**Hand-over after the visit: XYZ ball screw gantry, 400 a year**

The customer builds small stations for dispensing, engraving and inspection, and sells them through dealers. They want a bench-top ball screw gantry that moves a tool in three directions over their own flat table. They supply the table, the guards and the control cabinet.

What it must do:
- Travel 300 mm sideways, 350 mm front to back and 100 mm vertically.
- Run at 150 mm/s in the horizontal axes and 100 mm/s in the vertical one.
- Carry 15 kg hung close to the tool face. Everyday tools weigh 5 kg or less and run all shift.
- Return to a point within 0.05 mm.

What it must fit:
- The inside of their guard is 650 mm wide, 800 mm deep and 360 mm high. Nothing but the tool may pass these limits, anywhere in the travel.
- One fitter lifts it on to the table, so 18 kg at most. It is held by M4 screws from below.
- Tools have four M4 screws on a 30 mm square.
- Dealers stock motors with a NEMA 23 face and an 8 mm shaft. They must be able to change one on site with hand tools.
- The cabinet gives 36 V DC and 350 W, through two leads that unplug at the machine. Nobody must be able to swap them.

The rooms are dry and indoors, at 10 to 40 °C, without coolant or chips worth mentioning.

Dealers want to sell it at about €2,800, which leaves us €1,400 for parts and labour. We are a milling and assembly shop. There is €4,000 for tooling in all, and two fitters build everything, so nothing may need scraping or shims.

**Design reasoning**

**A load that hangs in front**

The tool hangs ahead of everything that carries it, so tipping governs the guides. 15 kg is 147 N. The thrust is modest by comparison: the vertical screw lifts the tool and its carriage, about 152 N.

For the frame I weigh one purpose-built machine against four slides bolted together. €1,400 decides for the slides. Each has the same bearings, coupling, motor and plates, so most milled pieces run at 1,600 a year or more, and a dealer learns one drive. Two slides lie on the table as the Y axis, 416 mm apart. A beam across them carries X, and a short slide stands on the beam as Z. Between the beam's feet there is 416 − 42 = 374 mm. Take off the 54 mm carriage, 15 mm of nut flange and screw heads and 5 mm of end clearance, and 300 mm of travel is left.

The beam could have one rail. The tool face is 121.5 mm ahead of the rail's tracks, so one guide block would take 147 × 0.1215 = 17.9 N m as twist. I add a second profile with its own rail, 49 mm above the first. The twist then becomes a push and pull of about 17.9 / 0.049 = 365 N, against the blocks' 3.92 kN. The upper profile is 463 mm long where the lower is 475, because the X motor's plate reaches 1 mm past the gap between them; the upper end plate stops 2 mm short of it.

On Y the tool face is 117 mm ahead of the blocks' middle: 17 N m from the payload and about 2 from the slide. Even one block alone would stay under its static 28 N m. I expect 10 to 14 on the worse one.

Driving Y from one side would save a motor. But 18 kg at the far end of the beam, accelerated at 2 m/s², would yaw the driven block with 18 × 2 × 0.365 = 13 N m on top of its tipping. A cross shaft would add bearings and belts behind the work. Two motors stepped together are simpler, and both screws are squared by creeping on to their end stops.

**One drive, four times**

The screw is 16 mm with a lead of 10. At 150 mm/s it turns at 900 rpm, and a 1.8° step moves 0.05 mm. A lead of 5 would need 1,800 rpm, where a stepper on 36 V has little torque left. A lead of 20 would need 0.54 N m just to lift the Z load, and a step would be 0.1 mm.

Servos would report a lost position, but four of them with encoders don't fit the price. I take open-loop NEMA 23 steppers of 1.2 N m. At 90% efficiency that is 1.2 × 2π × 0.9 / 0.01 = 679 N; I count on half, 339 N, when running. That is more than twice the Z load. Rolled screws rather than ground ones serve the same price.

A matched pair of 7900 angular contact bearings holds each screw at the motor end and bears 1.4 kN along the axis, twice the stall thrust. Its rings are ground for their preload, so a lock nut clamps them solid and no shim is needed. The far 6900 floats 0.5 mm each way. The screw's length may vary by 0.25, and 30 K moves aluminium against steel by 427 × 11e-6 × 30 = 0.14, which leaves 0.11 for the milled parts.

The long slide's length adds up from the end plate: 4 mm clearance, 350 travel, 54 carriage, 15 flange and heads, and 4 clearance bring the bearing block's face to 427. The coupling starts 17 mm further on, is 35 long and leaves 6 to the motor's face. Less the 10 mm plate, the profile is 475. Motors in line fit the guard, so I don't fold them back with belts.

**Where the tooling money goes**

One extrusion die makes all five profiles, 42 × 15 mm in 6063-T6. The section brings the rail's nut slot, the M5 screw ports and slots for the buyer's nuts. The same section in steel would add about 4.5 kg and break the 18 kg limit. Dies for cast plates, blocks and carriages would spend the rest of the €4,000 several times over, and the bores would still need milling. Those pieces are milled from 6061-T6 bar. Brackets are laser-cut sheet.

Dowels replace fitting by hand. Each pair enters one hole and one slot, so a small error in their distance doesn't bind. They set the end plates and motor plates on the screw's axis. Pins with round and diamond heads square the feet and the saddle to their carriages.

The feet are lengths of angle with an 18 mm upright behind the beam. Strength would allow less, but their bending shows at the tool: I estimate 0.2 mm of sag at 15 kg.

**Two chains and two plugs that differ**

Only the X and Z motors travel. The Z cable runs through a chain of 28 links along the beam, then joins the X cable in one of 27 links beside the right-hand slide. Cables are tied near both ends of each chain. The cables of all four motors end at a bracket on the right-hand slide: both Y motors in a 16 mm socket, X and Z in a 20 mm one. The plugs can't be swapped.

**Building it and changing a motor**

The profile gets its dowels, nuts and rail, then the bearing block and its bearings. The carriage runs on to the rail with its screw, whose journal enters the bearings. Lock nut, cap and end plate follow. The nut's flange is tightened only now, in mid-stroke, with the screw held at both ends. Coupling, motor plate and motor come last.

On the table the feet are screwed down before the beam, which covers their rear screws. The upper profile stays loose until the saddle, run from end to end, has set the rails parallel.

To change a motor, a dealer loosens one coupling screw, which stays in reach ahead of the plate, and takes out four M4 screws. The cable is the harder part: it is soldered to its socket, and on X and Z it must also be drawn out of the chains.

**Against the hand-over note**

- Travel 300 × 350 × 100: met, with 2 to 5 mm before the stops.
- Speeds: to be tested under load.
- 15 kg: met for thrust and for the guides at rest. Guide life is to be tested; I estimate 110 to 330 km at 15 kg and about ten times that at 5 kg. Eight hours at 150 mm/s are 4.3 km, so 1,100 km is 255 shifts: the customer must say whether that will do, or the Y blocks must grow.
- Return within 0.05 mm: not shown. It equals one full step. The screw's order must still limit the nut's play, and the return must be tested. A motor stalled on its stop can settle four steps off, which is 0.2 mm, so a surer zero has to be worked out.
- Guard: met in width and depth; the height is to be checked with the brake. Over the whole travel I get about 566 wide, 710 deep and 321 high. The X chain's bend sets the left side and the Y chain's bend the rear. The brake will raise the Z motor, and has 360 − 321 = 39 mm for it.
- 18 kg: met, at an estimated 14 to 15.
- M4 table screws: met, with four threads 8 mm deep in each Y profile. The Y chain's fixed end is made for M3 screws from above, so two of its holes are drilled out to 4.5 mm, and a 3 mm steel plate with M4 threads lies on its base, held by a sunk M3 screw. Screws from below draw both on to the table. They may stand 6 mm out of it at most, for the cables run 7 mm above it.
- Tool square, NEMA 23 face and plugs: met, with four M4 at 30 mm, four at 47.14 mm round a 38.2 mm bore, an 8 mm coupling, and 16 and 20 mm sockets.
- Motor change with hand tools: missed. The motor itself comes off with hex keys, but its cable needs a soldering iron. Each motor needs a plug with screw terminals in its cable, outside the chains, so that a screwdriver will do; four of them add to the parts' price. Where each plug sits, what holds it and how the cable runs past it have still to be worked out.
- 10 to 40 °C: not shown for the screws. Their far bearings need 0.39 of their 0.5 mm, and the tolerances of profile, block and end plate, still to be set, must fit in the rest. The motors' heat is to be tested.
- 36 V, 350 W: not shown. All four motors at running thrust and full speed need 339 × 0.55 / 0.9 = 207 W, which leaves 143 W for losses and the brake's coil, still to be added up.
- Tooling: not costed; one extrusion die is the only large item, and needs a quote. No shims or scraping: met.
- €1,400 and two fitters: not costed. Parts and hours must be priced before release; each fitter has 200 machines a year to build. Shared slides, rolled screws, open-loop motors and the lack of switches, and of brakes on X and Y, serve the price.

Some weak spots stay open. Without power, 15 kg turns the Z screw with 0.21 N m and sinks. The cabinet should short that motor's phases once it is at rest, which I estimate slows the load to 4 mm/s; a load already moving fast isn't caught. That I can't accept: the Z screw needs a spring-applied brake that stops the load when the power goes, even with the motor taken off. Its coil needs two more wires, through both chains and the cabinet's lead, and two more pins in the 20 mm socket, where X and Z take all eight. Its place on the screw, and the longer screw and frame that it takes, have still to be worked out. A Z jam at 679 N tips the Y blocks with 79 N m, above the 56 that both bear, and can dent them: the Z motor's current must be cut, if its speed allows, or larger blocks fitted. Lost steps go unnoticed; a way to detect them has to be chosen and priced. The Z slide passes only 13 mm above the table, so taller work must stay ahead of it; we have to ask the customer how tall theirs is. The beam's own twist adds to the sag and must be measured. The chains bend 5 mm cables to a radius of 28, which would break the cores of plain ones in time, so X and Z get cables made for flexing.

The model that follows was drawn without the brake and the motor plugs. Both must be in before it is released for production.

design.py (build123d, millimetres) builds the pieces and their assembly, and ends with product, the parts list, where each made piece names the folder of its shop programs. Its other words: bodies: what moves as one, the first standing still; joins: how the copies of a body hold; joints: a tree, each at 0 in the pose drawn; flexible: thin and springy; loops: pins that close a linkage; couples: gears, screws, belts and cables; cables: drawn only; order: each copy with the way it comes from, and how far; show: about six seconds of the product at work; stands: false if it is held, hung or bolted down; mounted: what a wall, door or bench holds; in_place: wound, tied or threaded where it sits; carries: the load of its use; yearly: how many are made in a year; spec: the ratings, loads, sizes and flows of such a product; drives: what moves each axis; tools: tool points with their payload; unit: two parts of one bought reducer or screw; tolerances: datums, sizes and fits that matter, by piece. Part 1 of 3:

FILE: design.py
"""XYZ ball screw gantry: two base modules (Y), a twin-rail beam (X) and a vertical slide (Z)."""
import math
from typing import NamedTuple

from build123d import *


# A module's own frame: X across, Y up from the profile's underside, Z along the screw from the far end to the motor.
MODULE_W = 42
AXIS_H = 47  # screw axis above the profile's underside
LONG_L, UPPER_L, SHORT_L = 475, 463, 232  # profiles: Y and lower beam, upper beam, Z
LONG_STROKE, SHORT_STROKE = 350, 100
EDGE = 0.5  # edge breaks and lead-ins
PRESS = 0.02  # interference of a pressed dowel; a journal is half of it over (k5) or under (g5)

# Metric screws: pitch, tap drill, clearance hole, head diameter, key (ISO 4762)
PITCH = {2: 0.4, 3: 0.5, 4: 0.7, 5: 0.8}
CORE = {2: 1.6, 3: 2.5, 4: 3.3, 5: 4.2}
CLEAR = {3: 3.4, 4: 4.5, 5: 5.5}
HEAD = {3: 5.5, 4: 7, 5: 8.5}
KEY = {2: 0.9, 3: 2.5, 4: 3, 5: 4}
M4_BORE_D, M4_BORE_DEEP = 8, 4.3
SINK, SUNK_HEAD, SUNK_KEY = {3: 6.9, 4: 9.2}, {3: 6.72, 4: 8.96}, {3: 2, 4: 2.5}  # countersink, head and key, ISO 10642
M3_NUT_T, M3_COLLAR = 2.4, (5.2, 4.4, 1.6)  # ISO 4032; the nylon ring's collar of ISO 10511: foot, top, height

# Dowels, ISO 2338 m6, in pairs: pressed into one piece, they slide in an H7 hole and a slot of the other
DOWEL_D, DOWEL_L, DOWEL_OUT, DOWEL_DEEP = 3, 10, 3, 3.5  # within a module: it stands so far out, into a hole so deep
PIN_D, PIN_L, PIN_DEEP = 6, 10, 4.5  # from the saddle to the slide
DOWEL_SLOT = 0.5  # the slot points at the hole and is so much longer than wide: it takes up the scatter of their distance
REAM_STOCK, REAM_RUN = 0.2, 0.5  # the drill is so much smaller than the reamer, and goes so much deeper

# Locating pins with a shoulder, a round and a diamond one to each pair: pressed into a foot or the saddle, they enter a carriage
SHANK_D, SHANK_L, PIN_HEAD_L, PIN_LEAD = 4, 4, 5, 0.6
DIAMOND_LAND, DIAMOND_ANGLE = 1, 60  # what is left of the head's round on each side, and the angle between the flanks there

# T-slot nut for slot 5
SLOT_NUT_THREAD = 4  # thread diameter
SLOT_NUT_L = 11.5  # length along the groove
SLOT_NUT_W = 8  # width under the lips
SLOT_NUT_B = 3.7  # thickness under the lips
SLOT_NUT_EDGE = 2.4  # height of the upright sides, above the bevels
SLOT_NUT_NECK = 4.8  # width of the rib that stands in the opening
SLOT_NUT_RIB = 0.8  # height of that rib
SLOT_NUT_END = 4  # from the thread's axis to the near end
SLOT_NUT_BALL = 2  # diameter of the sprung ball
SLOT_NUT_OUT = 0.8  # the ball stands out, pressed in by the groove's floor

# Profile. A slot is (opening, lip, chamber width, depth to its floor)
PROFILE_H = 15
PROFILE_R = 0.5
SEAT_DEEP, SEAT_PLAY = 0.5, 0.1  # the seat that lines up the rail and the bearing block
SEAT_H = PROFILE_H - SEAT_DEEP
TOP_SLOT = (5.2, 2.5, 8.4, 7)  # slot 5, for the rail's nuts
FLOOR_T = PROFILE_H - TOP_SLOT[3]  # under that slot; it takes the M4 threads that carry the module
BASE_SLOT = (4.5, 1.5, 7.4, 5.1)  # for the buyer's M4 square nuts, DIN 557 or DIN 562
SIDE_SLOT = (3.4, 1.3, 5.8, 6)  # for ISO 4032 M3 nuts
BASE_SLOT_SPAN = 30
SIDE_SLOT_H = 10
PORT_SPAN, PORT_H, PORT_THREAD = 20, 8.5, 14
PORTS = [(side * PORT_SPAN / 2, PORT_H) for side in (-1, 1)]
PLATE_DOWELS = [(side * 8, 3) for side in (-1, 1)]  # in each end; they set the plate's bore on the screw's axis
WINDOW_AT = LONG_L - 10  # nuts enter the long profile's slots here, with both plates on
WINDOW_L, WINDOW_R, WINDOW_DEEP, WINDOW_CUTTER_D = 14, 3, 2.5, 20

# End plate and motor plate
PLATE_T = 10
PLATE_CORNER = 1.5
PLATE_LIFT = 0.3  # their lower edges stop short of the profile's underside, which alone seats on the table or a beam foot
END_PLATE_H = 61
M5_BORE_D, M5_BORE_DEEP = 10, 5.2
FAR_SEAT_DEEP = 7
FAR_RELIEF_D, FAR_RELIEF_DEEP = 18, 9  # room for the circlip
MOTOR_PLATE_W = 58
MOTOR_PLATE_H = AXIS_H + MOTOR_PLATE_W / 2
PILOT_BORE = 38.2  # for the NEMA 23 pilot

# Bearing block
BLOCK_W = MODULE_W - 1  # its head stays inside the profile's sides, one of which seats on the beam's feet
BLOCK_T, BLOCK_H, BLOCK_NECK_H = 10, 60 - SEAT_H, 26 - SEAT_H
BLOCK_FOOT_L, BLOCK_FOOT_T = 20, 10  # the foot and the neck are as wide as the rail
LONG_BLOCK_AT, SHORT_BLOCK_AT = LONG_L - 48, SHORT_L - 54  # its face toward the thread
BLOCK_SCREWS = [15, 25]  # from that face
BLOCK_SCREW_SINK = 6.5  # their heads lie in the foot, so that the block comes off a mounted module
DOWEL_SPAN, DOWEL_AT = 13, sum(BLOCK_SCREWS) / 2  # two dowels pass the thrust to the profile
BLOCK_DOWELS = [-DOWEL_SPAN / 2, (DOWEL_SPAN + DOWEL_SLOT) / 2]  # hole and slot leave the same wall to the rail's T-slot
BOSS_D, BOSS_H = 25, 1  # the ring round the screw, on the face toward the thread
LIP_D, LIP_T = 19, 1.5  # block and cap each hold an outer ring by such a lip

# Bearings: a matched 7900 angular contact pair, back to back, at the motor end, and a 6900 at the far end.
# The pair bears 1.4 kN along its axis, twice the motor's stall thrust. Its rings are ground to give the preload when clamped solid.
JOURNAL_D = 10
FIXED_D, FIXED_W, FIXED_INNER_D = 22, 6, 13.8
FIXED_FROM = LIP_T - BOSS_H  # from the block's face
FIXED_TO = FIXED_FROM + 2 * FIXED_W
FAR_D, FAR_W, FAR_INNER_D = 22, 6, 13.8
FAR_SUNK = 0.5  # below the end plate's face, so that the carriage stops on the plate; the bearing floats as far off its seat's floor
SHIELD_SINK, RACE_T, RING_GAP = 0.3, 1.2, 0.03
CIRCLIP_T, CIRCLIP_GROOVE_D, CIRCLIP_GROOVE_W = 1, 9.6, 1.1  # DIN 471
CIRCLIP_BACK, CIRCLIP_LUG, CIRCLIP_GAP, CIRCLIP_EYE = 1.8, 3.3, 2.4, 1.5

# Bearing cap, round the lock nut between the block and the coupling
CAP_D, CAP_T, CAP_EAR_R, CAP_PLAY = 26, 6, 4.5, 0.1
CAP_GAP = 0.5  # from the block, so that it clamps the outer rings whatever their width
CAP_RECESS = FIXED_TO - BLOCK_T - CAP_GAP
CAP_HOLES, CAP_THREAD = [(side * 14.5, 0) for side in (-1, 1)], (7, 8.3)

# Ball screw 16 x 10 with two starts, and its DIN 69051 nut
SCREW_D, LEAD = 16, 10
GROOVE_R, GROOVE_PCD = 1.7, 16.3
SHOULDER_D, SHOULDER_L = 12.6, 1  # bears on the inner rings only
FAR_JOURNAL_L = 8
SCREW_SCATTER = 0.25  # plus or minus, from the fixed shoulder to the far one and to the tip: the far bearing stays afloat
SHAFT_D = 8  # drive end and motor shaft
NUT_D, NUT_BODY_L, NUT_PLAY, NUT_BORE = 28, 47, 0.02, SCREW_D + 0.4  # its body lies inside the carriage
NUT_FLANGE_D, NUT_FLANGE_T, NUT_FLATS, NUT_PCD, FLANGE_HEAD_T = 48, 10, 40, 38, 5
NUT_HOLES = [(NUT_PCD / 2 * math.cos(math.radians(a)), NUT_PCD / 2 * math.sin(math.radians(a))) for a in (0, 45, 135, 180, 225, 315)]
OIL_D, OIL_ANGLE = 5, 22.5
WIPER_D, WIPER_T = 27, 3.5
WIPER_SEAT_D, WIPER_SEAT_DEEP = 22, 3
WIPER_BEAD_D, WIPER_BEAD_T = 22.6, 1  # it sits in a groove of the nut

# Lock nut, M10 x 0.75 and as thin as a KM0
LOCK_PITCH, LOCK_D, LOCK_T, LOCK_FLATS, LOCK_NOSE_L = 0.75, 17.6, 4.5, 15, 0.5
LOCK_SET_D, LOCK_SET_L, LOCK_SET_AT = 2, 3, 2.8  # the set screw lies sunk in the rim, which turns inside the cap
DRIVE_AT = FIXED_TO + LOCK_T

# Jaw coupling D30 x 35
HUB_D, HUB_L = 30, 12.5
JAWS, JAW_ROOM, JAW_H, JAW_BORE = 3, 10, 9.7, 14
HUB_SLIT, HUB_TURN = 1, 180  # the motor's hub has its slit opposite the screw's
CLAMP_Y, CLAMP_Z, CLAMP_SEAT = 9, 6.5, 4  # its M4 screw, tightened to 3 N m, holds four times the motor's torque
CLAMP_THREAD_TO = 10
LEG_W, SPIDER_D, SPIDER_T, SPIDER_RING_D, SPIDER_HOLE, SPIDER_DRAFT = 4, 29.4, 9.6, 13.6, 8.6, 1
LEG_PRESS = 0.1  # each leg is so much wider than its gap: no backlash, and a hand plugs the hubs together

# Wide miniature guide, size 12
RAIL_W, RAIL_H, RAIL_PITCH, RAIL_BORE_D, RAIL_BORE_DEEP = 24, 8.5, 40, 8, 4.5
TRACK_H, TRACK_W = 6, 2.2
GUIDE_W, GUIDE_H, GUIDE_GAP, GUIDE_L, GUIDE_STEEL_L, GUIDE_PLAY = 40, 14, 3.4, 46, 31, 0.05
GUIDE_HOLES, GUIDE_THREAD = (28, 15), 3.6
CAP_SCREW_SPAN, CAP_SCREW_H, CAP_SCREW_D = 31, 9, 3.6

# Carriage
CARRIAGE_W, CARRIAGE_L, CARRIAGE_TOP = 48, 54, 68
CARRIAGE_BASE = SEAT_H + GUIDE_H
CARRIAGE_FLOOR = 5  # under the heads of the guide block screws
NUT_SEAT_D = NUT_D + 0.4  # the nut finds the screw's axis before its flange is tightened
NUT_BORE_DEEP, SCREW_WAY_D = 48, 18
DATUM_W, DATUM_H = 2, 1.5  # the rib that the guide block's ground side lies against
ACCESS_D = 6.5  # DIN 974 for M3 heads
ACCESS_EDGE = 0.2  # the ways to the guide block's screws are reamed for the pins of a foot, the saddle or a tool
ACCESS_REAMED = PIN_HEAD_L - PIN_LEAD / 2  # the step lies just past a pin's full diameter, so that no pin can work out
TOOL_HOLES = 30  # four M4 on a square
TOOL_THREAD = (8, 9.3)  # thread depth, drill depth
NUT_THREAD = (7.3, 8.6)
SIDE_M4_AT, SIDE_M4_GRID, SIDE_M4_THREAD = 48, (38, 20), (4.8, 6)
SIDE_M3_SPAN, SIDE_M3_THREAD = 10, (4, 4.9)

# NEMA 23 stepper, 56 long
MOTOR_W, MOTOR_L, MOTOR_HOLES, MOTOR_HOLE_D = 56.4, 56, 47.14, 5.1
PILOT_D, PILOT_H, MOTOR_SHAFT_L = 38.1, 1.6, 21
MOTOR_FLANGE_T, FRONT_CAP_T, REAR_CAP_T = 4.5, 11, 12
STACK_L = MOTOR_L - FRONT_CAP_T - REAR_CAP_T
NOTCH, NOTCH_R, MOTOR_CORNER_R = 9.7, 4, 1.5
TIE_GRID, TIE_D, TIE_SEAT_D = (50.4, 31), 2.5, 4.6
REAR_HOLE_D = 11
OUTLET_W, OUTLET_H, OUTLET_L, OUTLET_TOP_W, OUTLET_AT, OUTLET_SCREWS = 23, 10, 15, 15, -47, 17
CABLE_D = 5
CABLE_OUT = MOTOR_W / 2 + OUTLET_H / 2  # the cable's distance from the motor's axis
YOKE_D, END_ROOM, POLE_W, SHOE_D, SHOE_W = 49, 5, 5, 34, 9.4
ROTOR_D, ROTOR_TEETH, AIR_GAP, MAGNET_T = 30, 50, 0.15, 2
COIL_AT, COIL_H, COIL_T, FORMER_T = 20.5, 5, 2.4, 0.5
MOTOR_BEARING_D, MOTOR_BEARING_W, MOTOR_BEARINGS_AT = 22, 7, (-8, -53)
LEAD_BOARD_W, LEAD_BOARD_T, LEAD_BOARD_AT = 10, 1, -48.5

# Gantry
BASE_SPAN = 416
Y_AT, X_AT, Z_AT = 217, 239, 92  # carriage middles along their modules
FOOT_L, FOOT_H, FOOT_T = 70, 85, 8  # a length of angle, milled square inside
UPRIGHT_T = 18  # behind the beam; under the rated load both feet let the tool sink 0.2
REAR_BORE_D, TOE_BORE_D = 9, 7.5  # the counterbores beside the upright take a longer tool, the others clear the pins
RAIL_SPAN = 49
BEAM_LEFT = -237
LONG_RAIL_L, UPPER_RAIL_L, SHORT_RAIL_L = 420, 462, 170
FIRST_HOLE = {"base": 27, "lower": 10, "upper": 25, "slide": 25}  # from each rail's far end
X_TURN, Z_TURN = 39, 147
BEAM_BACK = Y_AT - CARRIAGE_L / 2 + FOOT_L - UPRIGHT_T
LOWER_Z = CARRIAGE_TOP + FOOT_T + MODULE_W / 2
BEAM_TOP = LOWER_Z + RAIL_SPAN + MODULE_W / 2
UPRIGHT_ROWS = [MODULE_W / 2, MODULE_W / 2 + RAIL_SPAN]  # above the foot, right behind each rail
UPRIGHT_SPAN = 26
SADDLE_T, SADDLE_L = 6, 144
SADDLE_ROWS = [side * h for side in (-1, 1) for h in (56, 66)]  # the slide's screws, clear of beam and carriages
SADDLE_PIN_ROWS = [-46, 46]  # two pins set the slide upright
SADDLE_Z = LOWER_Z + RAIL_SPAN / 2
SLIDE_X, SLIDE_BACK, SLIDE_BOTTOM = BEAM_LEFT + X_AT, BEAM_BACK - CARRIAGE_TOP - SADDLE_T, 23
STROKE_FROM = 31  # a carriage's middle at the far end of its stroke
X_STROKE = 300  # of the module's 350: the slide hangs between the two base modules
X_OVERRUN = 2  # from the heads on the nut's flange to the right foot

# Drag chain 15 x 20, R28
LINK_PITCH, LINK_R, CHAIN_W, CHAIN_INSIDE = 19, 9.5, 28, 20
CHEEK_T, LINK_PLAY, LINK_PIN_D, BAR_T, OUTER_BAR_W = 1.9, 0.2, 5, 2, 9
LATCH_AT, LATCH = (15, -7), (5, 0.8)  # the slit beside the outer bar's catch
TAB_W, SEAM_W, SEAM_DEEP = 4, 0.3, 0.5  # the outer bar's tab in each side plate, and the seam round it
LINK_STOP, LINK_BEND, LINK_SAG = 6, 42, 2  # the straight stop's shoulder; degrees that a joint bends in and back
END_L, END_TIP_H, END_BASE_T, END_BASE_FROM = 34, 11.5, 2.5, 10
END_PAIR_AT, END_PAIR_SPAN, END_ROW, END_SINK_D = 21, 13, (18, 27), 6
SEPARATOR_T, SEPARATOR_LUG = 2, 1  # the strain relief in a link
STRAP_W, STRAP_T, STRAP_HEAD = 2.5, 1, (4.7, 5, 3.6)  # the cable tie
CABLE_SIDE = (SEPARATOR_T + CABLE_D) / 2

# Chain brackets
SHELF_T = 3  # to bear a hand
SHELF_L, SHELF_W, SHELF_LEFT, SHELF_FRONT, SHELF_SCREWS = 74, 31, 205, 207, (4, 17)
BEAM_SLOT_Y = BEAM_BACK - SIDE_SLOT_H
Y_CHAIN_X, Y_CHAIN_PIN = SHELF_LEFT + SHELF_L - CHAIN_W / 2, 244
X_CHAIN_RISE = 91
ARM_TOP = BEAM_TOP + X_CHAIN_RISE
ARM_T, ARM_R, ARM_L = 4, 6, BEAM_SLOT_Y + CHAIN_W / 2 - SLIDE_BACK
ARM_TIP_W, ARM_SHOULDER = 22, 30  # it narrows to pass the last link
ARM_DROP, ARM_SCREWS = 57, (23, 50)  # below its top
ANCHOR_W, ANCHOR_L, ANCHOR_T = CHAIN_INSIDE - 1, 20, 3  # the plate in the Y chain's fixed end, below the cables
ANCHOR_SCREW = (-29.5, -LINK_R, -6)  # it holds that plate from below, and its tip stands beside the cables
CORNER_R = 1.5

# M4 threads in the floor of each profile, from its far end. The base modules have the beam's, for the buyer's table
BEAM_TAPS = [side * BASE_SPAN / 2 + way * UPRIGHT_SPAN / 2 - BEAM_LEFT for side in (-1, 1) for way in (-1, 1)]
SLIDE_PINS = [SADDLE_Z + h - SLIDE_BOTTOM for h in SADDLE_PIN_ROWS]
SLIDE_TAPS = [SADDLE_Z + h - SLIDE_BOTTOM for h in SADDLE_ROWS] + [ARM_TOP - h - SLIDE_BOTTOM for h in ARM_SCREWS]

# The base's connector: a bent bracket on the right module's outer side, ahead of the Y chain
PANEL_T, PANEL_R, PANEL_L, PANEL_H, PANEL_LEG = 2, 2, 61, 26, 70
PANEL_Y, PANEL_LIFT = 288, 0.5  # its front face, and its lower edge above the bench
PANEL_SCREWS, PANEL_SOCKETS = (24, 62), (17.5, 46)  # from its front face, and from the profile
SOCKET_PLAY, SOCKET_FLANGE_T, SOCKET_NUT_T, SOCKET_PINS = 0.2, 2.5, 2, 8
PLUG_AT, PLUG_RING_AT = 1, 3.5  # a plug's front end ahead of the panel's back, and its ring from that end
CLIP_W, CLIP_T, CLIP_AT = 8, 1, 9.5  # the clip for both Y leads; its loop's middle from its screw
LEAD_PITCH, LEAD_R = CABLE_D + 0.5, 16  # two cables side by side, and their bends
LEAD_BEHIND, LEAD_BESIDE, LEAD_SPAN = 12, 4.5, 280  # the left lead's way round the right motor plate, and its straight run

LOW = (Align.CENTER, Align.CENTER, Align.MIN)
HIGH = (Align.CENTER, Align.CENTER, Align.MAX)
STANDING = (Align.CENTER, Align.MIN)
UP, DOWN, BACKWARD = Rot(-90, 0, 0), Rot(90, 0, 0), Rot(0, 180, 0)  # turn a piece's +Z to +Y, -Y and -Z


class Connector(NamedTuple):
    """A GX panel socket with eight pins, and the cable plug that screws on to it."""

    thread: float
    pin_circle: float
    pin_d: float
    bore: float
    flange_d: float
    front: float  # from the panel's back, as are the shell's rear end and the solder cups' end
    back: float
    cups: float
    nut_flats: float
    ring_d: float
    plug_l: float
    cable_d: float

    @property
    def pins(self):
        return [Pos(), *PolarLocations(self.pin_circle / 2, SOCKET_PINS - 1, start_angle=90 + 180 / (SOCKET_PINS - 1)).local_locations]

    @property
    def sleeve_d(self):
        return self.bore - 0.3

    @property
    def stop(self):
        return self.front - PLUG_AT


GX16 = Connector(thread=16, pin_circle=7.6, pin_d=1, bore=13.2, flange_d=19, front=11.5, back=7.5, cups=12, nut_flats=18, ring_d=19, plug_l=39, cable_d=7)
GX20 = Connector(thread=20, pin_circle=11, pin_d=1.5, bore=17, flange_d=24, front=13, back=8.5, cups=13.5, nut_flats=23, ring_d=23.5, plug_l=45, cable_d=10)
CONNECTORS = [GX16, GX20]  # for both Y motors, and for X and Z


class Module(NamedTuple):
    """One slide: its frame in the gantry, and where its parts lie along it."""

    plane: Plane
    length: float
    rail_length: float
    first_hole: float
    carriage_at: float
    block_at: float = 0
    screw_turn: float = 0
    motor_turn: float = 0
    mounting: list = BEAM_TAPS
    pins: list = []

    def at(self, x=0.0, y=0.0, z=0.0):
        return self.plane.location * Pos(x, y, z)

    def on_axis(self, z):
        return self.at(0, AXIS_H, z)

    def turning(self, z):
        return self.on_axis(z) * Rot(0, 0, self.screw_turn)

    @property
    def holes(self):
        return range(self.first_hole, self.rail_length - RAIL_BORE_D, RAIL_PITCH)

    @property
    def block_screws(self):
        return [self.block_at + z for z in BLOCK_SCREWS if self.block_at]

    @property
    def taps(self):
        return sorted(self.mounting + self.block_screws)

    @property
    def nut(self):
        return self.on_axis(self.carriage_at + CARRIAGE_L / 2)

    @property
    def lock_nut(self):
        return self.on_axis(self.block_at + FIXED_TO)

    @property
    def cap(self):
        return self.on_axis(self.block_at + BLOCK_T + CAP_GAP)

    @property
    def hubs(self):
        first = self.turning(self.block_at + DRIVE_AT)
        return [first, first * Pos(0, 0, 2 * HUB_L + JAW_ROOM) * Rot(0, 0, HUB_TURN) * BACKWARD]

    @property
    def motor(self):
        return self.on_axis(self.length + PLATE_T) * Rot(0, 0, self.motor_turn) * BACKWARD


LEFT = Module(Plane((-BASE_SPAN / 2, 0, 0), (-1, 0, 0), (0, 1, 0)), LONG_L, LONG_RAIL_L, FIRST_HOLE["base"], Y_AT, LONG_BLOCK_AT)
RIGHT = LEFT._replace(plane=Plane((BASE_SPAN / 2, 0, 0), (-1, 0, 0), (0, 1, 0)))
LOWER = Module(Plane((BEAM_LEFT, BEAM_BACK, LOWER_Z), (0, 0, 1), (1, 0, 0)), LONG_L, LONG_RAIL_L, FIRST_HOLE["lower"], X_AT, LONG_BLOCK_AT, X_TURN, motor_turn=90)
UPPER = Module(Plane((BEAM_LEFT, BEAM_BACK, LOWER_Z + RAIL_SPAN), (0, 0, 1), (1, 0, 0)), UPPER_L, UPPER_RAIL_L, FIRST_HOLE["upper"], X_AT)
SLIDE = Module(Plane((SLIDE_X, SLIDE_BACK, SLIDE_BOTTOM), (-1, 0, 0), (0, 0, 1)), SHORT_L, SHORT_RAIL_L, FIRST_HOLE["slide"], Z_AT, SHORT_BLOCK_AT, Z_TURN, mounting=SLIDE_TAPS, pins=SLIDE_PINS)
DRIVEN = [LEFT, RIGHT, LOWER, SLIDE]
MODULES = [*DRIVEN, UPPER]


class Chain(NamedTuple):
    """A drag chain from its fixed end: links lying flat, the headings round the bend, a slanting run, the last headings."""

    name: str
    moving_pin: Vector
    way: Vector
    rise: float
    flat: int
    camber: float
    curl: list
    slant: int
    tail: list
    closing: int  # the joint that closes its loop
    giving: tuple  # two joints, counted from the start of the curl, that follow the others as it rolls
    tied: tuple  # the links, counted from each end, in which its cables are tied

    def headings(self, rolled=0):
        """Each link's heading, once so many links have rolled from the lower run into the upper."""
        lower = [self.camber] * (self.flat - rolled) + self.curl
        climb = self.rise / LINK_PITCH - sum(math.sin(math.radians(h)) for h in lower + self.tail)
        count = self.slant + rolled
        return lower + [180 - math.degrees(math.asin(climb / count))] * count + self.tail

    def bends(self, rolled=0):
        headings = self.headings(rolled)
        return [after - before for before, after in zip([0, *headings], [*headings, 180])]

    def reach(self, rolled=0):
        return sum(LINK_PITCH * math.cos(math.radians(h)) for h in self.headings(rolled))

    @property
    def axis(self):
        return self.way.cross(Vector(0, 0, 1))

    @property
    def places(self):
        """The fixed end, each link and the moving end."""
        origin = self.moving_pin - self.way * self.reach() - Vector(0, 0, self.rise)
        places = [Plane(origin, self.way, self.axis).location]
        for k, bend in enumerate(self.bends()):
            places.append(places[-1] * Pos(LINK_PITCH if k else 0, 0) * Rot(0, 0, bend))
        return places


X_CHAIN = Chain(
    "X chain", Vector(SLIDE_X - END_PAIR_AT, BEAM_SLOT_Y, ARM_TOP + LINK_R), way=Vector(-1, 0, 0), rise=X_CHAIN_RISE,
    flat=13, camber=0.3, curl=[1, 2, 3, 5, 38, 78, 116, 148, 158], slant=5, tail=[177], closing=3, giving=(7, 12), tied=(0, -2),
)
Y_CHAIN = Chain(  # its fixed end lies on the bench behind the beam
    "Y chain", Vector(Y_CHAIN_X, Y_CHAIN_PIN, BEAM_TOP + SHELF_T + LINK_R), way=Vector(0, 1, 0), rise=BEAM_TOP + SHELF_T,
    flat=7, camber=1, curl=[10, 45, 75, 95, 120, 152], slant=12, tail=[165, 175], closing=27, giving=(0, 6), tied=(0, -3),
)
CHAINS = [X_CHAIN, Y_CHAIN]


def grid(width, height, middle=0.0):
    return [(x * width / 2, middle + y * height / 2) for x, y in ((-1, -1), (1, -1), (1, 1), (-1, 1))]


def tapped(size, depths):
    """A blind thread at the current locations: (thread depth, drill depth)."""
    CounterBoreHole(CORE[size] / 2, size / 2, *depths)


def reamed(diameter, depth):
    """A blind hole for a dowel at the current locations."""
    CounterBoreHole((round(diameter) - REAM_STOCK) / 2, diameter / 2, depth, depth + REAM_RUN)


def hole_and_slot(places, diameter, depth):
    """For a pair of dowels: a blind hole at the first place, and at the second a slot along its x"""
    with Locations(places[0]):
        reamed(diameter, depth)
    with BuildSketch(places[1]) as slot:
        SlotCenterToCenter(DOWEL_SLOT, diameter)
    extrude(slot.sketch, amount=-depth, mode=Mode.SUBTRACT)


def lead_in(diameter, size=EDGE):
    """Chamfers the mouth of a bore at the current locations."""
    Cone(diameter / 2 - size, diameter / 2 + size, 2 * size, align=HIGH, mode=Mode.SUBTRACT)


# ---------------------------------------------------------------- made pieces


def profile_section():
    """The extruded section: two slots below, one in each side and one for the rail, and two screw ports."""
    side = MODULE_W / 2
    slots = [
        *[(Pos(way * BASE_SLOT_SPAN / 2, 0), BASE_SLOT) for way in (-1, 1)],
        *[(Pos(way * side, SIDE_SLOT_H) * Rot(0, 0, way * 90), SIDE_SLOT) for way in (-1, 1)],
        (Pos(0, PROFILE_H) * Rot(0, 0, 180), TOP_SLOT),
    ]
    with BuildSketch() as section:
        Rectangle(MODULE_W, PROFILE_H, align=STANDING)
        for place, (opening, lip, width, depth) in slots:
            with Locations(place):
                Rectangle(opening, depth, align=STANDING, mode=Mode.SUBTRACT)
                with Locations((0, lip)):
                    Rectangle(width, depth - lip, align=STANDING, mode=Mode.SUBTRACT)
        fillet(section.vertices(), PROFILE_R)
        with Locations(*PORTS):
            Circle(CORE[5] / 2, mode=Mode.SUBTRACT)
    return section.sketch


def profile(module):
    section = profile_section()
    with BuildPart() as bar:
        extrude(section, amount=module.length)
        with Locations(*[(x, y, z) for x, y in PORTS for z in (0, module.length)]):
            Hole(5 / 2, PORT_THREAD)
        with Locations(BACKWARD, Pos(0, 0, module.length)):
            with Locations(*PLATE_DOWELS):
                reamed(DOWEL_D - PRESS, DOWEL_L - DOWEL_OUT)
        with Locations((0, SEAT_H)):
            Box(RAIL_W + SEAT_PLAY, SEAT_DEEP, module.length, align=(Align.CENTER, Align.MIN, Align.MIN), mode=Mode.SUBTRACT)
        with Locations(*[Pos(0, 0, z) * DOWN for z in module.taps]):
            Hole(4 / 2, FLOOR_T)
        if module.block_at:
            hole_and_slot([Pos(x, SEAT_H, module.block_at + DOWEL_AT) * UP for x in BLOCK_DOWELS], DOWEL_D, DOWEL_DEEP)
        if module.pins:
            hole_and_slot([Pos(0, 0, z) * DOWN * Rot(0, 0, 90) for z in module.pins], PIN_D, PIN_DEEP)
        if module.length == LONG_L:
            with BuildSketch(Plane.XZ):
                with Locations(*[(side * BASE_SLOT_SPAN / 2, WINDOW_AT) for side in (-1, 1)]):
                    RectangleRounded(BASE_SLOT[2], WINDOW_L, WINDOW_R)
            extrude(amount=-WINDOW_DEEP, mode=Mode.SUBTRACT)
            with Locations(*[Pos(side * ((MODULE_W + WINDOW_CUTTER_D) / 2 - WINDOW_DEEP), SIDE_SLOT_H, WINDOW_AT) * UP for side in (-1, 1)]):
                Cylinder(WINDOW_CUTTER_D / 2, SIDE_SLOT[2], mode=Mode.SUBTRACT)
    return bar.part


def make_long_profile():
    return profile(LEFT)


def make_upper_profile():
    return profile(UPPER)


def make_short_profile():
    return profile(SLIDE)


def plate_corners(width, height, lift=0):
    right = [(width / 2, lift), (width / 2, height - PLATE_CORNER), (width / 2 - PLATE_CORNER, height)]
    return right + [(-x, y) for x, y in right[::-1]]


def plate_outline(width, height, lift=0):
    with BuildSketch() as outline:
        Polygon(*plate_corners(width, height, lift), align=None)
    return outline.sketch


def make_end_plate():
    """The face at z = 0 lies on the profile's end."""
    outline = plate_outline(MODULE_W, END_PLATE_H, PLATE_LIFT)
    with BuildPart() as plate:
        extrude(outline, amount=-PLATE_T)
        chamfer(plate.edges().filter_by(Plane.XY), EDGE)
        with Locations((0, AXIS_H)):  # the 6900 slides in this seat
            CounterBoreHole(FAR_RELIEF_D / 2, FAR_D / 2, FAR_SEAT_DEEP, FAR_RELIEF_DEEP)
            lead_in(FAR_D)
        hole_and_slot([Pos(x, y) for x, y in PLATE_DOWELS], DOWEL_D, DOWEL_DEEP)
        with Locations(*[Pos(x, y, -PLATE_T) * BACKWARD for x, y in PORTS]):
            CounterBoreHole(CLEAR[5] / 2, M5_BORE_D / 2, M5_BORE_DEEP)
    return plate.part


def make_motor_plate():
    """The face at z = 0 lies on the profile's end; the other is a NEMA 23 face."""
    outline = plate_outline(MOTOR_PLATE_W, MOTOR_PLATE_H, PLATE_LIFT)
    with BuildPart() as plate:
        extrude(outline, amount=PLATE_T)
        chamfer(plate.edges().filter_by(Plane.XY), EDGE)
        with Locations((0, AXIS_H, PLATE_T)):
            Hole(PILOT_BORE / 2)
            lead_in(PILOT_BORE)
        with Locations(*grid(MOTOR_HOLES, MOTOR_HOLES, AXIS_H)):
            Hole(4 / 2)
        hole_and_slot([Pos(x, y) * BACKWARD for x, y in PLATE_DOWELS], DOWEL_D, DOWEL_DEEP)
        with Locations(*[(x, y, PLATE_T) for x, y in PORTS]):
            CounterBoreHole(CLEAR[5] / 2, M5_BORE_D / 2, M5_BORE_DEEP)
    return plate.part


def make_bearing_block():
    """A head for the fixed bearings, on a foot that lies in the rail's seat and reaches under the coupling."""
    outline, bore = plate_outline(BLOCK_W, BLOCK_H), AXIS_H - SEAT_H
    with BuildPart() as block:
        extrude(outline, amount=BLOCK_T)
        chamfer(block.edges().group_by(Axis.Z)[0], EDGE)
        with Locations((0, 0, BLOCK_T)):
            Box(RAIL_W, BLOCK_FOOT_T, BLOCK_FOOT_L, align=(Align.CENTER, Align.MIN, Align.MIN))
        with GridLocations(RAIL_W + MODULE_W, 0, 2, 1):
            Box(MODULE_W, BLOCK_NECK_H, BLOCK_T, align=(Align.CENTER, Align.MIN, Align.MIN), mode=Mode.SUBTRACT)
        with Locations(Pos(0, bore) * BACKWARD):
            Cone(BOSS_D / 2, BOSS_D / 2 - BOSS_H, BOSS_H, align=LOW)
        with Locations((0, bore, BLOCK_T)):  # the pair slides into this H7 seat
            CounterBoreHole(LIP_D / 2, FIXED_D / 2, BLOCK_T - FIXED_FROM)
            lead_in(FIXED_D)
            with Locations(*CAP_HOLES):
                tapped(3, CAP_THREAD)
        with Locations(*[Pos(0, BLOCK_FOOT_T, z) * UP for z in BLOCK_SCREWS]):
            CounterBoreHole(CLEAR[4] / 2, M4_BORE_D / 2, BLOCK_SCREW_SINK)
        with Locations(*[Pos(x, 0, DOWEL_AT) * DOWN for x in BLOCK_DOWELS]):
            Hole((DOWEL_D - PRESS) / 2)
    return block.part


def cap_corners():
    """A rhombus (x, y, radius), rounded about the bearing and about both screws."""
    flank = math.asin((CAP_D / 2 - CAP_EAR_R) / CAP_HOLES[1][0])
    across, high = CAP_D / 2 / math.sin(flank), CAP_D / 2 / math.cos(flank)
    return [(across, 0, CAP_EAR_R), (0, high, CAP_D / 2), (-across, 0, CAP_EAR_R), (0, -high, CAP_D / 2)]


def make_bearing_cap():
    """Its recess fits over the rear bearing, and its lip clamps both outer rings against the block's"""
    with BuildPart() as cap:
        with BuildSketch() as outline:
            Polygon(*[(x, y) for x, y, _ in cap_corners()], align=None)
            for x, y, radius in cap_corners():
                fillet(outline.vertices().sort_by_distance((x, y, 0))[0], radius)
        extrude(amount=CAP_T)
        with Locations(BACKWARD):
            CounterBoreHole(LIP_D / 2, (FIXED_D + CAP_PLAY) / 2, CAP_RECESS)
            lead_in(FIXED_D + CAP_PLAY, SHIELD_SINK)
        with Locations(*[(x, y, CAP_T) for x, y in CAP_HOLES]):
            CounterSinkHole(CLEAR[3] / 2, SINK[3] / 2, counter_sink_angle=90)
    return cap.part


def make_carriage():
    """Built about the screw's axis; the nut goes in from +z."""
    top, base, end = CARRIAGE_TOP - AXIS_H, CARRIAGE_BASE - AXIS_H, CARRIAGE_L / 2
    with BuildPart() as carriage:
        with Locations((0, (top + base) / 2)):
            Box(CARRIAGE_W, top - base, CARRIAGE_L)
        chamfer(carriage.edges().filter_by(Axis.Y), EDGE)
        chamfer(carriage.edges().group_by(Axis.Y)[0] + carriage.edges().group_by(Axis.Y)[-1], EDGE / 2)
        with Locations((GUIDE_W / 2, base)):  # it sets the nut's flange square to the rail
            Box(DATUM_W, DATUM_H, GUIDE_STEEL_L, align=(Align.MIN, Align.MAX, Align.CENTER))
        with Locations((0, 0, end)):
            CounterBoreHole(SCREW_WAY_D / 2, NUT_SEAT_D / 2, NUT_BORE_DEEP)
            lead_in(NUT_SEAT_D)
            with Locations(*NUT_HOLES):
                tapped(5, NUT_THREAD)
        with Locations(Pos(0, top) * UP):
            with Locations(*grid(*GUIDE_HOLES)):  # the guide block's screws go down these before the nut goes in
                CounterBoreHole(CLEAR[3] / 2, (ACCESS_D - REAM_STOCK) / 2, top - base - CARRIAGE_FLOOR)
                Hole(ACCESS_D / 2, ACCESS_REAMED)
                lead_in(ACCESS_D, ACCESS_EDGE)
            with Locations(*grid(TOOL_HOLES, TOOL_HOLES)):
                tapped(4, TOOL_THREAD)
        with Locations(*[Pos(side * CARRIAGE_W / 2, SIDE_M4_AT - AXIS_H) * Rot(0, side * 90, 0) for side in (-1, 1)]):
            with Locations(*grid(*SIDE_M4_GRID)):  # for side brackets and switch flags
                tapped(4, SIDE_M4_THREAD)
            with GridLocations(SIDE_M3_SPAN, 0, 2, 1):
                tapped(3, SIDE_M3_THREAD)
    return carriage.part


FOOT_HOLES = grid(TOOL_HOLES, TOOL_HOLES, FOOT_L - CARRIAGE_L / 2)
FOOT_PINS = grid(*GUIDE_HOLES, FOOT_L - CARRIAGE_L / 2)[2:]  # they set the upright square to its rail
UPRIGHT_HOLES = [(side * UPRIGHT_SPAN / 2, FOOT_T + h) for h in UPRIGHT_ROWS for side in (-1, 1)]


def make_beam_foot():
    """An angle with its heel on the x axis: the foot lies on a Y carriage, the beam stands in the corner."""
    with BuildPart() as foot:
        with BuildSketch(Plane.YZ):
            Rectangle(FOOT_L, FOOT_T, align=(Align.MIN, Align.MIN))
            Rectangle(UPRIGHT_T, FOOT_H, align=(Align.MIN, Align.MIN))
        extrude(amount=MODULE_W / 2, both=True)
        for holes, diameter in ((FOOT_HOLES[:2], REAR_BORE_D), (FOOT_HOLES[2:], TOE_BORE_D)):
            with Locations(*[(x, y, FOOT_T) for x, y in holes]):
                CounterBoreHole(CLEAR[4] / 2, diameter / 2, M4_BORE_DEEP, FOOT_T)
        with Locations(*[Pos(x, 0, z) * DOWN for x, z in UPRIGHT_HOLES]):
            Hole(CLEAR[4] / 2, UPRIGHT_T)
        with Locations(*[Pos(x, y) * BACKWARD for x, y in FOOT_PINS]):
            reamed(SHANK_D - PRESS, PIN_DEEP)
    return foot.part


SADDLE_SUNK = [hole for side in (-1, 1) for hole in grid(TOOL_HOLES, TOOL_HOLES, side * RAIL_SPAN / 2)]
SADDLE_PLAIN = [(0, h) for h in SADDLE_ROWS]
SADDLE_CARRIAGE_PINS = grid(*GUIDE_HOLES[::-1], -RAIL_SPAN / 2)[::2]  # across the lower carriage; the upper one follows its rail
SADDLE_SLIDE_PINS = [(0, h) for h in SADDLE_PIN_ROWS]


def make_saddle():
    """Ties both X carriages to the back of the Z profile"""
    with BuildPart() as saddle:
        with BuildSketch():
            RectangleRounded(MODULE_W, SADDLE_L, CORNER_R)
        extrude(amount=SADDLE_T)
        with Locations(*[(x, y, SADDLE_T) for x, y in SADDLE_SUNK]):
            CounterSinkHole(CLEAR[4] / 2, SINK[4] / 2, counter_sink_angle=90)
        with Locations(*SADDLE_PLAIN):
            Hole(CLEAR[4] / 2)
        with Locations(*SADDLE_SLIDE_PINS):
            Hole((PIN_D - PRESS) / 2)
        with Locations(*[Pos(x, y) * BACKWARD for x, y in SADDLE_CARRIAGE_PINS]):
            reamed(SHANK_D - PRESS, PIN_DEEP)
    return saddle.part


SHELF_HOLES = [(x, BEAM_SLOT_Y - SHELF_FRONT) for x in SHELF_SCREWS]
SHELF_CHAIN_HOLES = [(Y_CHAIN_X - SHELF_LEFT + side * END_PAIR_SPAN / 2, Y_CHAIN_PIN - END_PAIR_AT - SHELF_FRONT) for side in (-1, 1)]


def make_y_chain_bracket():
    with BuildPart() as shelf:
        with BuildSketch():
            RectangleRounded(SHELF_L, SHELF_W, CORNER_R, align=(Align.MIN, Align.MIN))
            with Locations(*SHELF_HOLES, *SHELF_CHAIN_HOLES):
                Circle(CLEAR[3] / 2, mode=Mode.SUBTRACT)
        extrude(amount=SHELF_T)
    return shelf.part


def make_y_chain_plate():
    """Lies on the base of the Y chain's fixed end, between its cheeks. Its M4 threads take the buyer's screws from below"""
    with BuildPart() as plate:
        with BuildSketch():
            RectangleRounded(ANCHOR_W, ANCHOR_L, CORNER_R)
            with Locations(*[(0, sum(END_ROW) / 2 - x) for x in END_ROW]):
                Circle(4 / 2, mode=Mode.SUBTRACT)
            with Locations((ANCHOR_SCREW[2], sum(END_ROW) / 2 + ANCHOR_SCREW[0])):
                Circle(3 / 2, mode=Mode.SUBTRACT)
        extrude(amount=ANCHOR_T)
    return plate.part


ARM_CHAIN_HOLES = [BEAM_SLOT_Y - SLIDE_BACK + side * END_PAIR_SPAN / 2 for side in (-1, 1)]
ARM_EDGE = [(MODULE_W / 2, 0), (MODULE_W / 2, ARM_SHOULDER), (ARM_TIP_W / 2, ARM_L - CHAIN_W), (ARM_TIP_W / 2, ARM_L)]


def make_x_chain_bracket():
    """Screwed to the back of the Z profile; its arm carries the chain's moving end"""
    with BuildPart() as bracket:
        with BuildSketch(Plane.YZ) as bent:
            Rectangle(ARM_L, ARM_T, align=(Align.MIN, Align.MAX))
            Rectangle(ARM_T, ARM_DROP, align=(Align.MIN, Align.MAX))
            fillet(bent.vertices().sort_by_distance((0, 0, 0))[0], ARM_R + ARM_T)
            fillet(bent.vertices().sort_by_distance((ARM_T, -ARM_T, 0))[0], ARM_R)
        extrude(amount=MODULE_W / 2, both=True)
        with BuildSketch():
            Polygon(*ARM_EDGE, *[(-x, y) for x, y in ARM_EDGE[::-1]], align=None)
        extrude(amount=-ARM_DROP, mode=Mode.INTERSECT)
        fillet(bracket.edges().filter_by(Axis.Z).group_by(Axis.Y)[-1] + bracket.edges().filter_by(Axis.Y).group_by(Axis.Z)[0], CORNER_R)
        with Locations(*[Pos(0, 0, -h) * UP for h in ARM_SCREWS]):
            Hole(CLEAR[4] / 2)
        with Locations(*[(0, y) for y in ARM_CHAIN_HOLES]):
            Hole(CLEAR[3] / 2)
    return bracket.part


PANEL_SCREW_H = SIDE_SLOT_H - PANEL_LIFT


def make_connector_bracket():
    """Its leg lies on the profile's side, under the carriage's way, and its panel faces the front"""
    with BuildPart() as bracket:
        with BuildSketch() as bent:
            Rectangle(PANEL_L, PANEL_T, align=(Align.MIN, Align.MIN))
            Rectangle(PANEL_T, PANEL_LEG, align=(Align.MIN, Align.MIN))
            fillet(bent.vertices().sort_by_distance((0, 0, 0))[0], PANEL_R + PANEL_T)
            fillet(bent.vertices().sort_by_distance((PANEL_T, PANEL_T, 0))[0], PANEL_R)
        extrude(amount=PANEL_H)
        fillet(bracket.edges().filter_by(Axis.Y).group_by(Axis.X)[-1] + bracket.edges().filter_by(Axis.X).group_by(Axis.Y)[-1], CORNER_R)
        for x, gx in zip(PANEL_SOCKETS, CONNECTORS):
            with Locations(Pos(x, 0, PANEL_H / 2) * DOWN):
                Hole((gx.thread + SOCKET_PLAY) / 2, PANEL_T)
        with Locations(*[Pos(PANEL_T, y, PANEL_SCREW_H) * Rot(0, 90, 0) for y in PANEL_SCREWS]):
            Hole(CLEAR[3] / 2, PANEL_T)
    return bracket.part


def make_lock_nut():
    """Its nose clamps both inner rings of the fixed pair against the screw's shoulder"""
    with BuildPart() as nut:
        with Locations((0, 0, LOCK_NOSE_L)):
            Cylinder(LOCK_D / 2, LOCK_T - LOCK_NOSE_L, align=LOW)
        Box(LOCK_FLATS, LOCK_D + 1, LOCK_T, align=LOW, mode=Mode.INTERSECT)
        Cylinder(SHOULDER_D / 2, LOCK_NOSE_L, align=LOW)
        Hole(JOURNAL_D / 2)
        with Locations(Pos(0, 0, LOCK_SET_AT) * UP):
            Cylinder(LOCK_SET_D / 2, LOCK_D, align=LOW, mode=Mode.SUBTRACT)
    return nut.part


# ---------------------------------------------------------------- coupling, guides, screws and bearings


def make_coupling_hub():
    """Three jaws on a slit collar; the slit lies toward +y, between two jaws."""
    with BuildPart() as hub:
        Cylinder(HUB_D / 2, HUB_L + JAW_H, align=LOW)
        chamfer(hub.edges().group_by(Axis.Z)[0], EDGE)
        with BuildSketch(Plane.XY.offset(HUB_L)):
            Circle(JAW_BORE / 2)
            with PolarLocations(-LEG_W, JAWS, start_angle=90):  # each gap takes a jaw of the other hub and two legs of the spider
                Polygon((0, 0), (HUB_D, -HUB_D * math.tan(math.pi / 6)), (HUB_D, HUB_D * math.tan(math.pi / 6)), align=None)
        extrude(amount=JAW_H, mode=Mode.SUBTRACT)
        chamfer(hub.edges().filter_by(GeomType.LINE).group_by(Axis.Z)[-1], EDGE)  # the jaws' lead-in for the spider
        Hole(SHAFT_D / 2)
        with Locations(BACKWARD):
            lead_in(SHAFT_D)
        Box(HUB_SLIT, HUB_D, HUB_L, align=(Align.CENTER, Align.MIN, Align.MIN), mode=Mode.SUBTRACT)
        with Locations(Pos(-CLAMP_SEAT, CLAMP_Y, CLAMP_Z) * Rot(0, -90, 0)):
            Hole(4 / 2)
            Hole(CLEAR[4] / 2, CLAMP_SEAT)
            Cylinder(M4_BORE_D / 2, HUB_D, align=LOW, mode=Mode.SUBTRACT)
    return hub.part


def make_spider():
    """Six legs, crowned by the draft from their middle, where they press on the jaws."""
    with BuildPart() as spider:
        with BuildSketch():
            Circle(SPIDER_RING_D / 2)
            with PolarLocations(0, JAWS):
                Rectangle(SPIDER_D, LEG_W + LEG_PRESS)
            Circle(SPIDER_HOLE / 2, mode=Mode.SUBTRACT)
        extrude(amount=SPIDER_T / 2, taper=SPIDER_DRAFT)
        mirror(about=Plane.XY)
    return spider.part


def rail_section(play=0.0):
    with BuildSketch() as section:
        Rectangle(RAIL_W + 2 * play, RAIL_H + play, align=STANDING)
        chamfer(section.vertices().group_by(Axis.Y)[-1], EDGE)
        with Locations(*[(side * (RAIL_W / 2 + play), TRACK_H) for side in (-1, 1)]):  # ball tracks
            RegularPolygon(TRACK_W / 2, 4, mode=Mode.SUBTRACT)
    return section.sketch


def rail(module):
    section = rail_section()
    with BuildPart() as bar:
        extrude(section, amount=module.rail_length)
        with Locations(*[Pos(0, RAIL_H, z) * UP for z in module.holes]):
            CounterBoreHole(CLEAR[4] / 2, RAIL_BORE_D / 2, RAIL_BORE_DEEP)
    return bar.part


def make_base_rail():
    return rail(LEFT)


def make_lower_rail():
    return rail(LOWER)


def make_upper_rail():
    return rail(UPPER)


def make_slide_rail():
    return rail(SLIDE)


def cap_screws():
    """The small screws that hold a guide block's end caps."""
    with BuildPart() as screws:
        with Locations(*[(side * CAP_SCREW_SPAN / 2, CAP_SCREW_H) for side in (-1, 1)]):
            Cylinder(1, GUIDE_L)
            with Locations((0, 0, GUIDE_L / 2), (0, 0, -GUIDE_L / 2)):
                Cylinder(CAP_SCREW_D / 2, 2)
    return screws.part


def make_guide_block():
    track, screws = rail_section(GUIDE_PLAY), cap_screws()
    with BuildPart() as block:
        with Locations((0, GUIDE_GAP)):
            Box(GUIDE_W, GUIDE_H - GUIDE_GAP, GUIDE_STEEL_L, align=(Align.CENTER, Align.MIN, Align.CENTER))
        chamfer(block.edges().filter_by(Axis.Z), EDGE)
        extrude(track, amount=GUIDE_L, both=True, mode=Mode.SUBTRACT)
        add(screws)
        with Locations(Pos(0, GUIDE_H) * UP):
            with Locations(*grid(*GUIDE_HOLES)):
                Hole(3 / 2, GUIDE_THREAD)
    return block.part


def make_guide_end_caps():
    """The ball returns and wipers at both ends of a guide block."""
    track, screws = rail_section(GUIDE_PLAY), cap_screws()
    with BuildPart() as caps:
        with Locations((0, GUIDE_GAP)):
            Box(GUIDE_W - EDGE, GUIDE_H - GUIDE_GAP - EDGE, GUIDE_L, align=(Align.CENTER, Align.MIN, Align.CENTER))
        chamfer(caps.edges().filter_by(Axis.Z), EDGE)
        Box(2 * GUIDE_W, 2 * GUIDE_H, GUIDE_STEEL_L, mode=Mode.SUBTRACT)
        extrude(track, amount=GUIDE_L, both=True, mode=Mode.SUBTRACT)
        add(screws, mode=Mode.SUBTRACT)
    return caps.part

def ball_thread(length):
    """A right-handed thread of two round grooves from z = 0: one lead is twisted, and its flanks are repeated."""
    land = SCREW_D / 2
    half = math.acos((GROOVE_PCD / 2 - land) / GROOVE_R)
    groove = [Vector(GROOVE_PCD / 2 - GROOVE_R * math.cos(t), 0).rotate(Axis.Z, 360 * GROOVE_R * math.sin(t) / LEAD) for t in (half * k / 6 for k in range(-6, 7))]
    with BuildSketch() as section:
        with BuildLine():
            for way in (1, -1):
                Spline(*[point * way for point in groove])
                ThreePointArc(groove[-1] * way, (0, land * way), groove[0] * -way)
        make_face()
    end, leads = section.face(), math.ceil(length / LEAD)
    flanks = Solid.extrude_linear_with_rotation(end, (0, 0, 0), (0, 0, LEAD), 360).faces().sort_by(Axis.Z)[1:-1]
    faces = [end, end.moved(Pos(0, 0, leads * LEAD)), *[flank.moved(Pos(0, 0, k * LEAD)) for k in range(leads) for flank in flanks]]
    return Solid(Shell(faces)).split(Plane.XY.offset(length), Keep.BOTTOM)


def ball_screw(module):
    """Drawn in its module's z. The far bearing is pressed on; the fixed pair slides on, and the lock nut clamps it."""
    far, fixed, drive = -FAR_SUNK, module.block_at + FIXED_FROM, module.block_at + DRIVE_AT
    thread = ball_thread(fixed - far - 2 * SHOULDER_L)
    with BuildPart() as ends:
        with Locations((0, 0, far)):
            Cylinder(SHOULDER_D / 2, SHOULDER_L, align=LOW)
            Cylinder((JOURNAL_D + PRESS / 2) / 2, FAR_JOURNAL_L, align=HIGH)
        with Locations((0, 0, fixed)):
            Cylinder(SHOULDER_D / 2, SHOULDER_L, align=HIGH)
            Cylinder((JOURNAL_D - PRESS / 2) / 2, drive - fixed, align=LOW)
        chamfer(ends.edges().group_by(Axis.Z)[-1], EDGE)  # leads the journal into the pair and the lock nut
        with Locations((0, 0, drive)):
            Cylinder(SHAFT_D / 2, HUB_L, align=LOW)
        tips = ends.edges().filter_by(GeomType.CIRCLE).sort_by(Axis.Z)
        chamfer([tips[0], tips[-1]], 0.3)
        with BuildSketch(Plane.XY.offset(far - FAR_W)):
            Circle(JOURNAL_D)
            Circle(CIRCLIP_GROOVE_D / 2, mode=Mode.SUBTRACT)
        extrude(amount=-CIRCLIP_GROOVE_W, mode=Mode.SUBTRACT)
    with BuildPart() as screw:
        with Locations((0, 0, far + SHOULDER_L)):
            add(thread, clean=False)
        add(ends.part, clean=False)
    return screw.part


def make_long_ball_screw():
    return ball_screw(LEFT)


def make_short_ball_screw():
    return ball_screw(SLIDE)


def make_ball_nut():
    """The flange seats on z = 0. Its balls, tracks and returns are left out"""
    with BuildPart() as nut:
        with BuildSketch():
            Circle(NUT_FLANGE_D / 2)
            Rectangle(NUT_FLANGE_D + 1, NUT_FLATS, mode=Mode.INTERSECT)
        extrude(amount=NUT_FLANGE_T)
        chamfer(nut.edges().group_by(Axis.Z)[-1], EDGE)
        Cylinder((NUT_D - NUT_PLAY) / 2, NUT_BODY_L, align=HIGH)
        chamfer(nut.edges().group_by(Axis.Z)[0], EDGE)
        with Locations((0, 0, NUT_FLANGE_T)):
            CounterBoreHole(NUT_BORE / 2, WIPER_SEAT_D / 2, WIPER_SEAT_DEEP)
        with Locations((0, 0, NUT_FLANGE_T - WIPER_SEAT_DEEP)):
            Cylinder(WIPER_BEAD_D / 2, WIPER_BEAD_T, align=LOW, mode=Mode.SUBTRACT)
        with Locations(*NUT_HOLES):
            Hole(CLEAR[5] / 2)
        with Locations(Rot(0, 0, OIL_ANGLE) * Pos(NUT_FLANGE_D / 2, 0, NUT_FLANGE_T / 2) * Rot(0, 90, 0)):  # grease port
            Hole(OIL_D / 2, OIL_D)
    return nut.part


def make_nut_wiper():
    with BuildPart() as wiper:
        Cylinder(WIPER_D / 2, WIPER_T, align=LOW)
        Cylinder(WIPER_SEAT_D / 2, WIPER_SEAT_DEEP, align=HIGH)
        with Locations((0, 0, -WIPER_SEAT_DEEP)):
            Cylinder(WIPER_BEAD_D / 2, WIPER_BEAD_T, align=LOW)
        chamfer(wiper.edges().group_by(Axis.Z)[-1], EDGE)
        with Locations((0, 0, WIPER_T)):
            CounterBoreHole(NUT_BORE / 2, SCREW_D / 2 + 1.5, 1)
    return wiper.part


def inner_ring(diameter, width):
    with BuildPart() as ring:
        Cylinder(diameter / 2, width, align=LOW)
        Hole(JOURNAL_D / 2)
    return ring.part


def outer_ring(diameter, width, inner):
    """The balls' room between its two shields is drawn solid"""
    with BuildPart() as ring:
        Cylinder(diameter / 2, width, align=LOW)
        chamfer(ring.edges().filter_by(GeomType.CIRCLE), SHIELD_SINK)
        Hole(inner / 2 + RING_GAP)
        with Locations((0, 0, 0), (0, 0, width)):
            Hole(diameter / 2 - RACE_T, SHIELD_SINK)
    return ring.part


def make_fixed_bearing_inner():
    return inner_ring(FIXED_INNER_D, FIXED_W)


def make_fixed_bearing_outer():
    return outer_ring(FIXED_D, FIXED_W, FIXED_INNER_D)


def make_far_bearing_inner():
    return inner_ring(FAR_INNER_D, FAR_W)


def make_far_bearing_outer():
    return outer_ring(FAR_D, FAR_W, FAR_INNER_D)


def make_far_bearing_seals():
    with BuildPart() as seals:
        with BuildSketch(Plane.XY, Plane.XY.offset(FAR_W - SHIELD_SINK)):
            Circle(FAR_D / 2 - RACE_T)
            Circle(FAR_INNER_D / 2 + RING_GAP, mode=Mode.SUBTRACT)
        extrude(amount=SHIELD_SINK)
    return seals.part


def make_circlip():
    inner = CIRCLIP_GROOVE_D / 2
    lug = CIRCLIP_GAP / 2 + CIRCLIP_EYE
    with BuildPart() as ring:
        with BuildSketch():
            with Locations((0, 0.2 * CIRCLIP_BACK)):
                Circle(inner + 0.8 * CIRCLIP_BACK)
            Rectangle(2 * (lug + CIRCLIP_EYE), 2 * inner, align=(Align.CENTER, Align.MAX))
            Circle(inner + CIRCLIP_LUG, mode=Mode.INTERSECT)
            Circle(inner, mode=Mode.SUBTRACT)
            Rectangle(CIRCLIP_GAP, 2 * inner, align=(Align.CENTER, Align.MAX), mode=Mode.SUBTRACT)
            with Locations((-lug, -inner - 1.2), (lug, -inner - 1.2)):
                Circle(CIRCLIP_EYE / 2, mode=Mode.SUBTRACT)
        extrude(amount=CIRCLIP_T)
    return ring.part


# ---------------------------------------------------------------- the stepper motor: flange on z = 0, shaft toward +z, outlet toward -y


def motor_section():
    """A square with its corners scalloped for the flange screws, and holes for the tie screws."""
    with BuildSketch() as section:
        Rectangle(MOTOR_W, MOTOR_W)
        with GridLocations(MOTOR_W, MOTOR_W, 2, 2):
            RectangleRounded(2 * NOTCH, 2 * NOTCH, NOTCH_R, mode=Mode.SUBTRACT)
        fillet([v for v in section.vertices() if max(abs(v.X), abs(v.Y)) > MOTOR_W / 2 - 0.1], MOTOR_CORNER_R)
        with GridLocations(*TIE_GRID, 2, 2):
            Circle(TIE_D / 2, mode=Mode.SUBTRACT)
    return section.sketch


def make_motor_front_cap():
    section = motor_section()
    with BuildPart() as cap:
        with BuildSketch():
            RectangleRounded(MOTOR_W, MOTOR_W, 2 * MOTOR_CORNER_R)
            with GridLocations(MOTOR_HOLES, MOTOR_HOLES, 2, 2):
                Circle(MOTOR_HOLE_D / 2, mode=Mode.SUBTRACT)
        extrude(amount=-MOTOR_FLANGE_T)
        extrude(section, amount=-FRONT_CAP_T)
        Cylinder(PILOT_D / 2, PILOT_H, align=LOW)
        chamfer(cap.edges().group_by(Axis.Z)[-1], 0.3)
        with GridLocations(*TIE_GRID, 2, 2):
            CounterBoreHole(TIE_D / 2, TIE_SEAT_D / 2, TIE_D)
        with GridLocations(MOTOR_W, TIE_GRID[1], 2, 2):  # the seats of the tie screws' heads are open to the sides
            Box(MOTOR_W - TIE_GRID[0], TIE_SEAT_D, TIE_D, align=HIGH, mode=Mode.SUBTRACT)
        with Locations(Pos(0, 0, -FRONT_CAP_T) * BACKWARD):
            Hole(YOKE_D / 2, END_ROOM)
            CounterBoreHole(SHAFT_D / 2 + 0.3, MOTOR_BEARING_D / 2, FRONT_CAP_T + MOTOR_BEARINGS_AT[0] + MOTOR_BEARING_W)
    return cap.part


def make_motor_stator():
    """Eight poles with five teeth each"""
    section = motor_section()
    with BuildPart() as stator:
        with BuildSketch(Plane.XY.offset(-FRONT_CAP_T)):
            Circle(SHOE_D / 2)
            with PolarLocations(SHOE_D / 2, 8, start_angle=22.5):
                Rectangle(SHOE_D / 4, math.pi * ROTOR_D / 8 - SHOE_W, mode=Mode.SUBTRACT)
            with PolarLocations(0, 8):
                Rectangle(YOKE_D + 1, POLE_W)
            Circle(ROTOR_D / 2 + AIR_GAP, mode=Mode.SUBTRACT)
            with Locations(*[Rot(0, 0, 45 * pole + (k - 1.5) * 360 / ROTOR_TEETH) * Pos(ROTOR_D / 2, 0) for pole in range(8) for k in range(4)]):
                Rectangle(1.6, 1, mode=Mode.SUBTRACT)
            add(section.face().make_holes([Wire.make_circle(YOKE_D / 2)]))
        extrude(amount=-STACK_L)
    return stator.part


def pole_sleeves(inside, wall, height):
    """A sleeve round each pole, standing so far off its iron."""
    with BuildPart() as sleeves:
        with BuildSketch(*[Plane.YZ.rotated((0, 0, 45 * pole)).offset(COIL_AT) for pole in range(8)]):
            with Locations((0, -FRONT_CAP_T - STACK_L / 2)):
                RectangleRounded(POLE_W + 2 * (inside + wall), STACK_L + 2 * (inside + wall), 0.8 * wall)
                Rectangle(POLE_W + 2 * inside, STACK_L + 2 * inside, mode=Mode.SUBTRACT)
        extrude(amount=height / 2, both=True)
    return sleeves.part


def make_motor_insulators():
    return pole_sleeves(0, FORMER_T, COIL_H + 2 * FORMER_T)


def make_motor_windings():
    return pole_sleeves(FORMER_T, COIL_T, COIL_H)
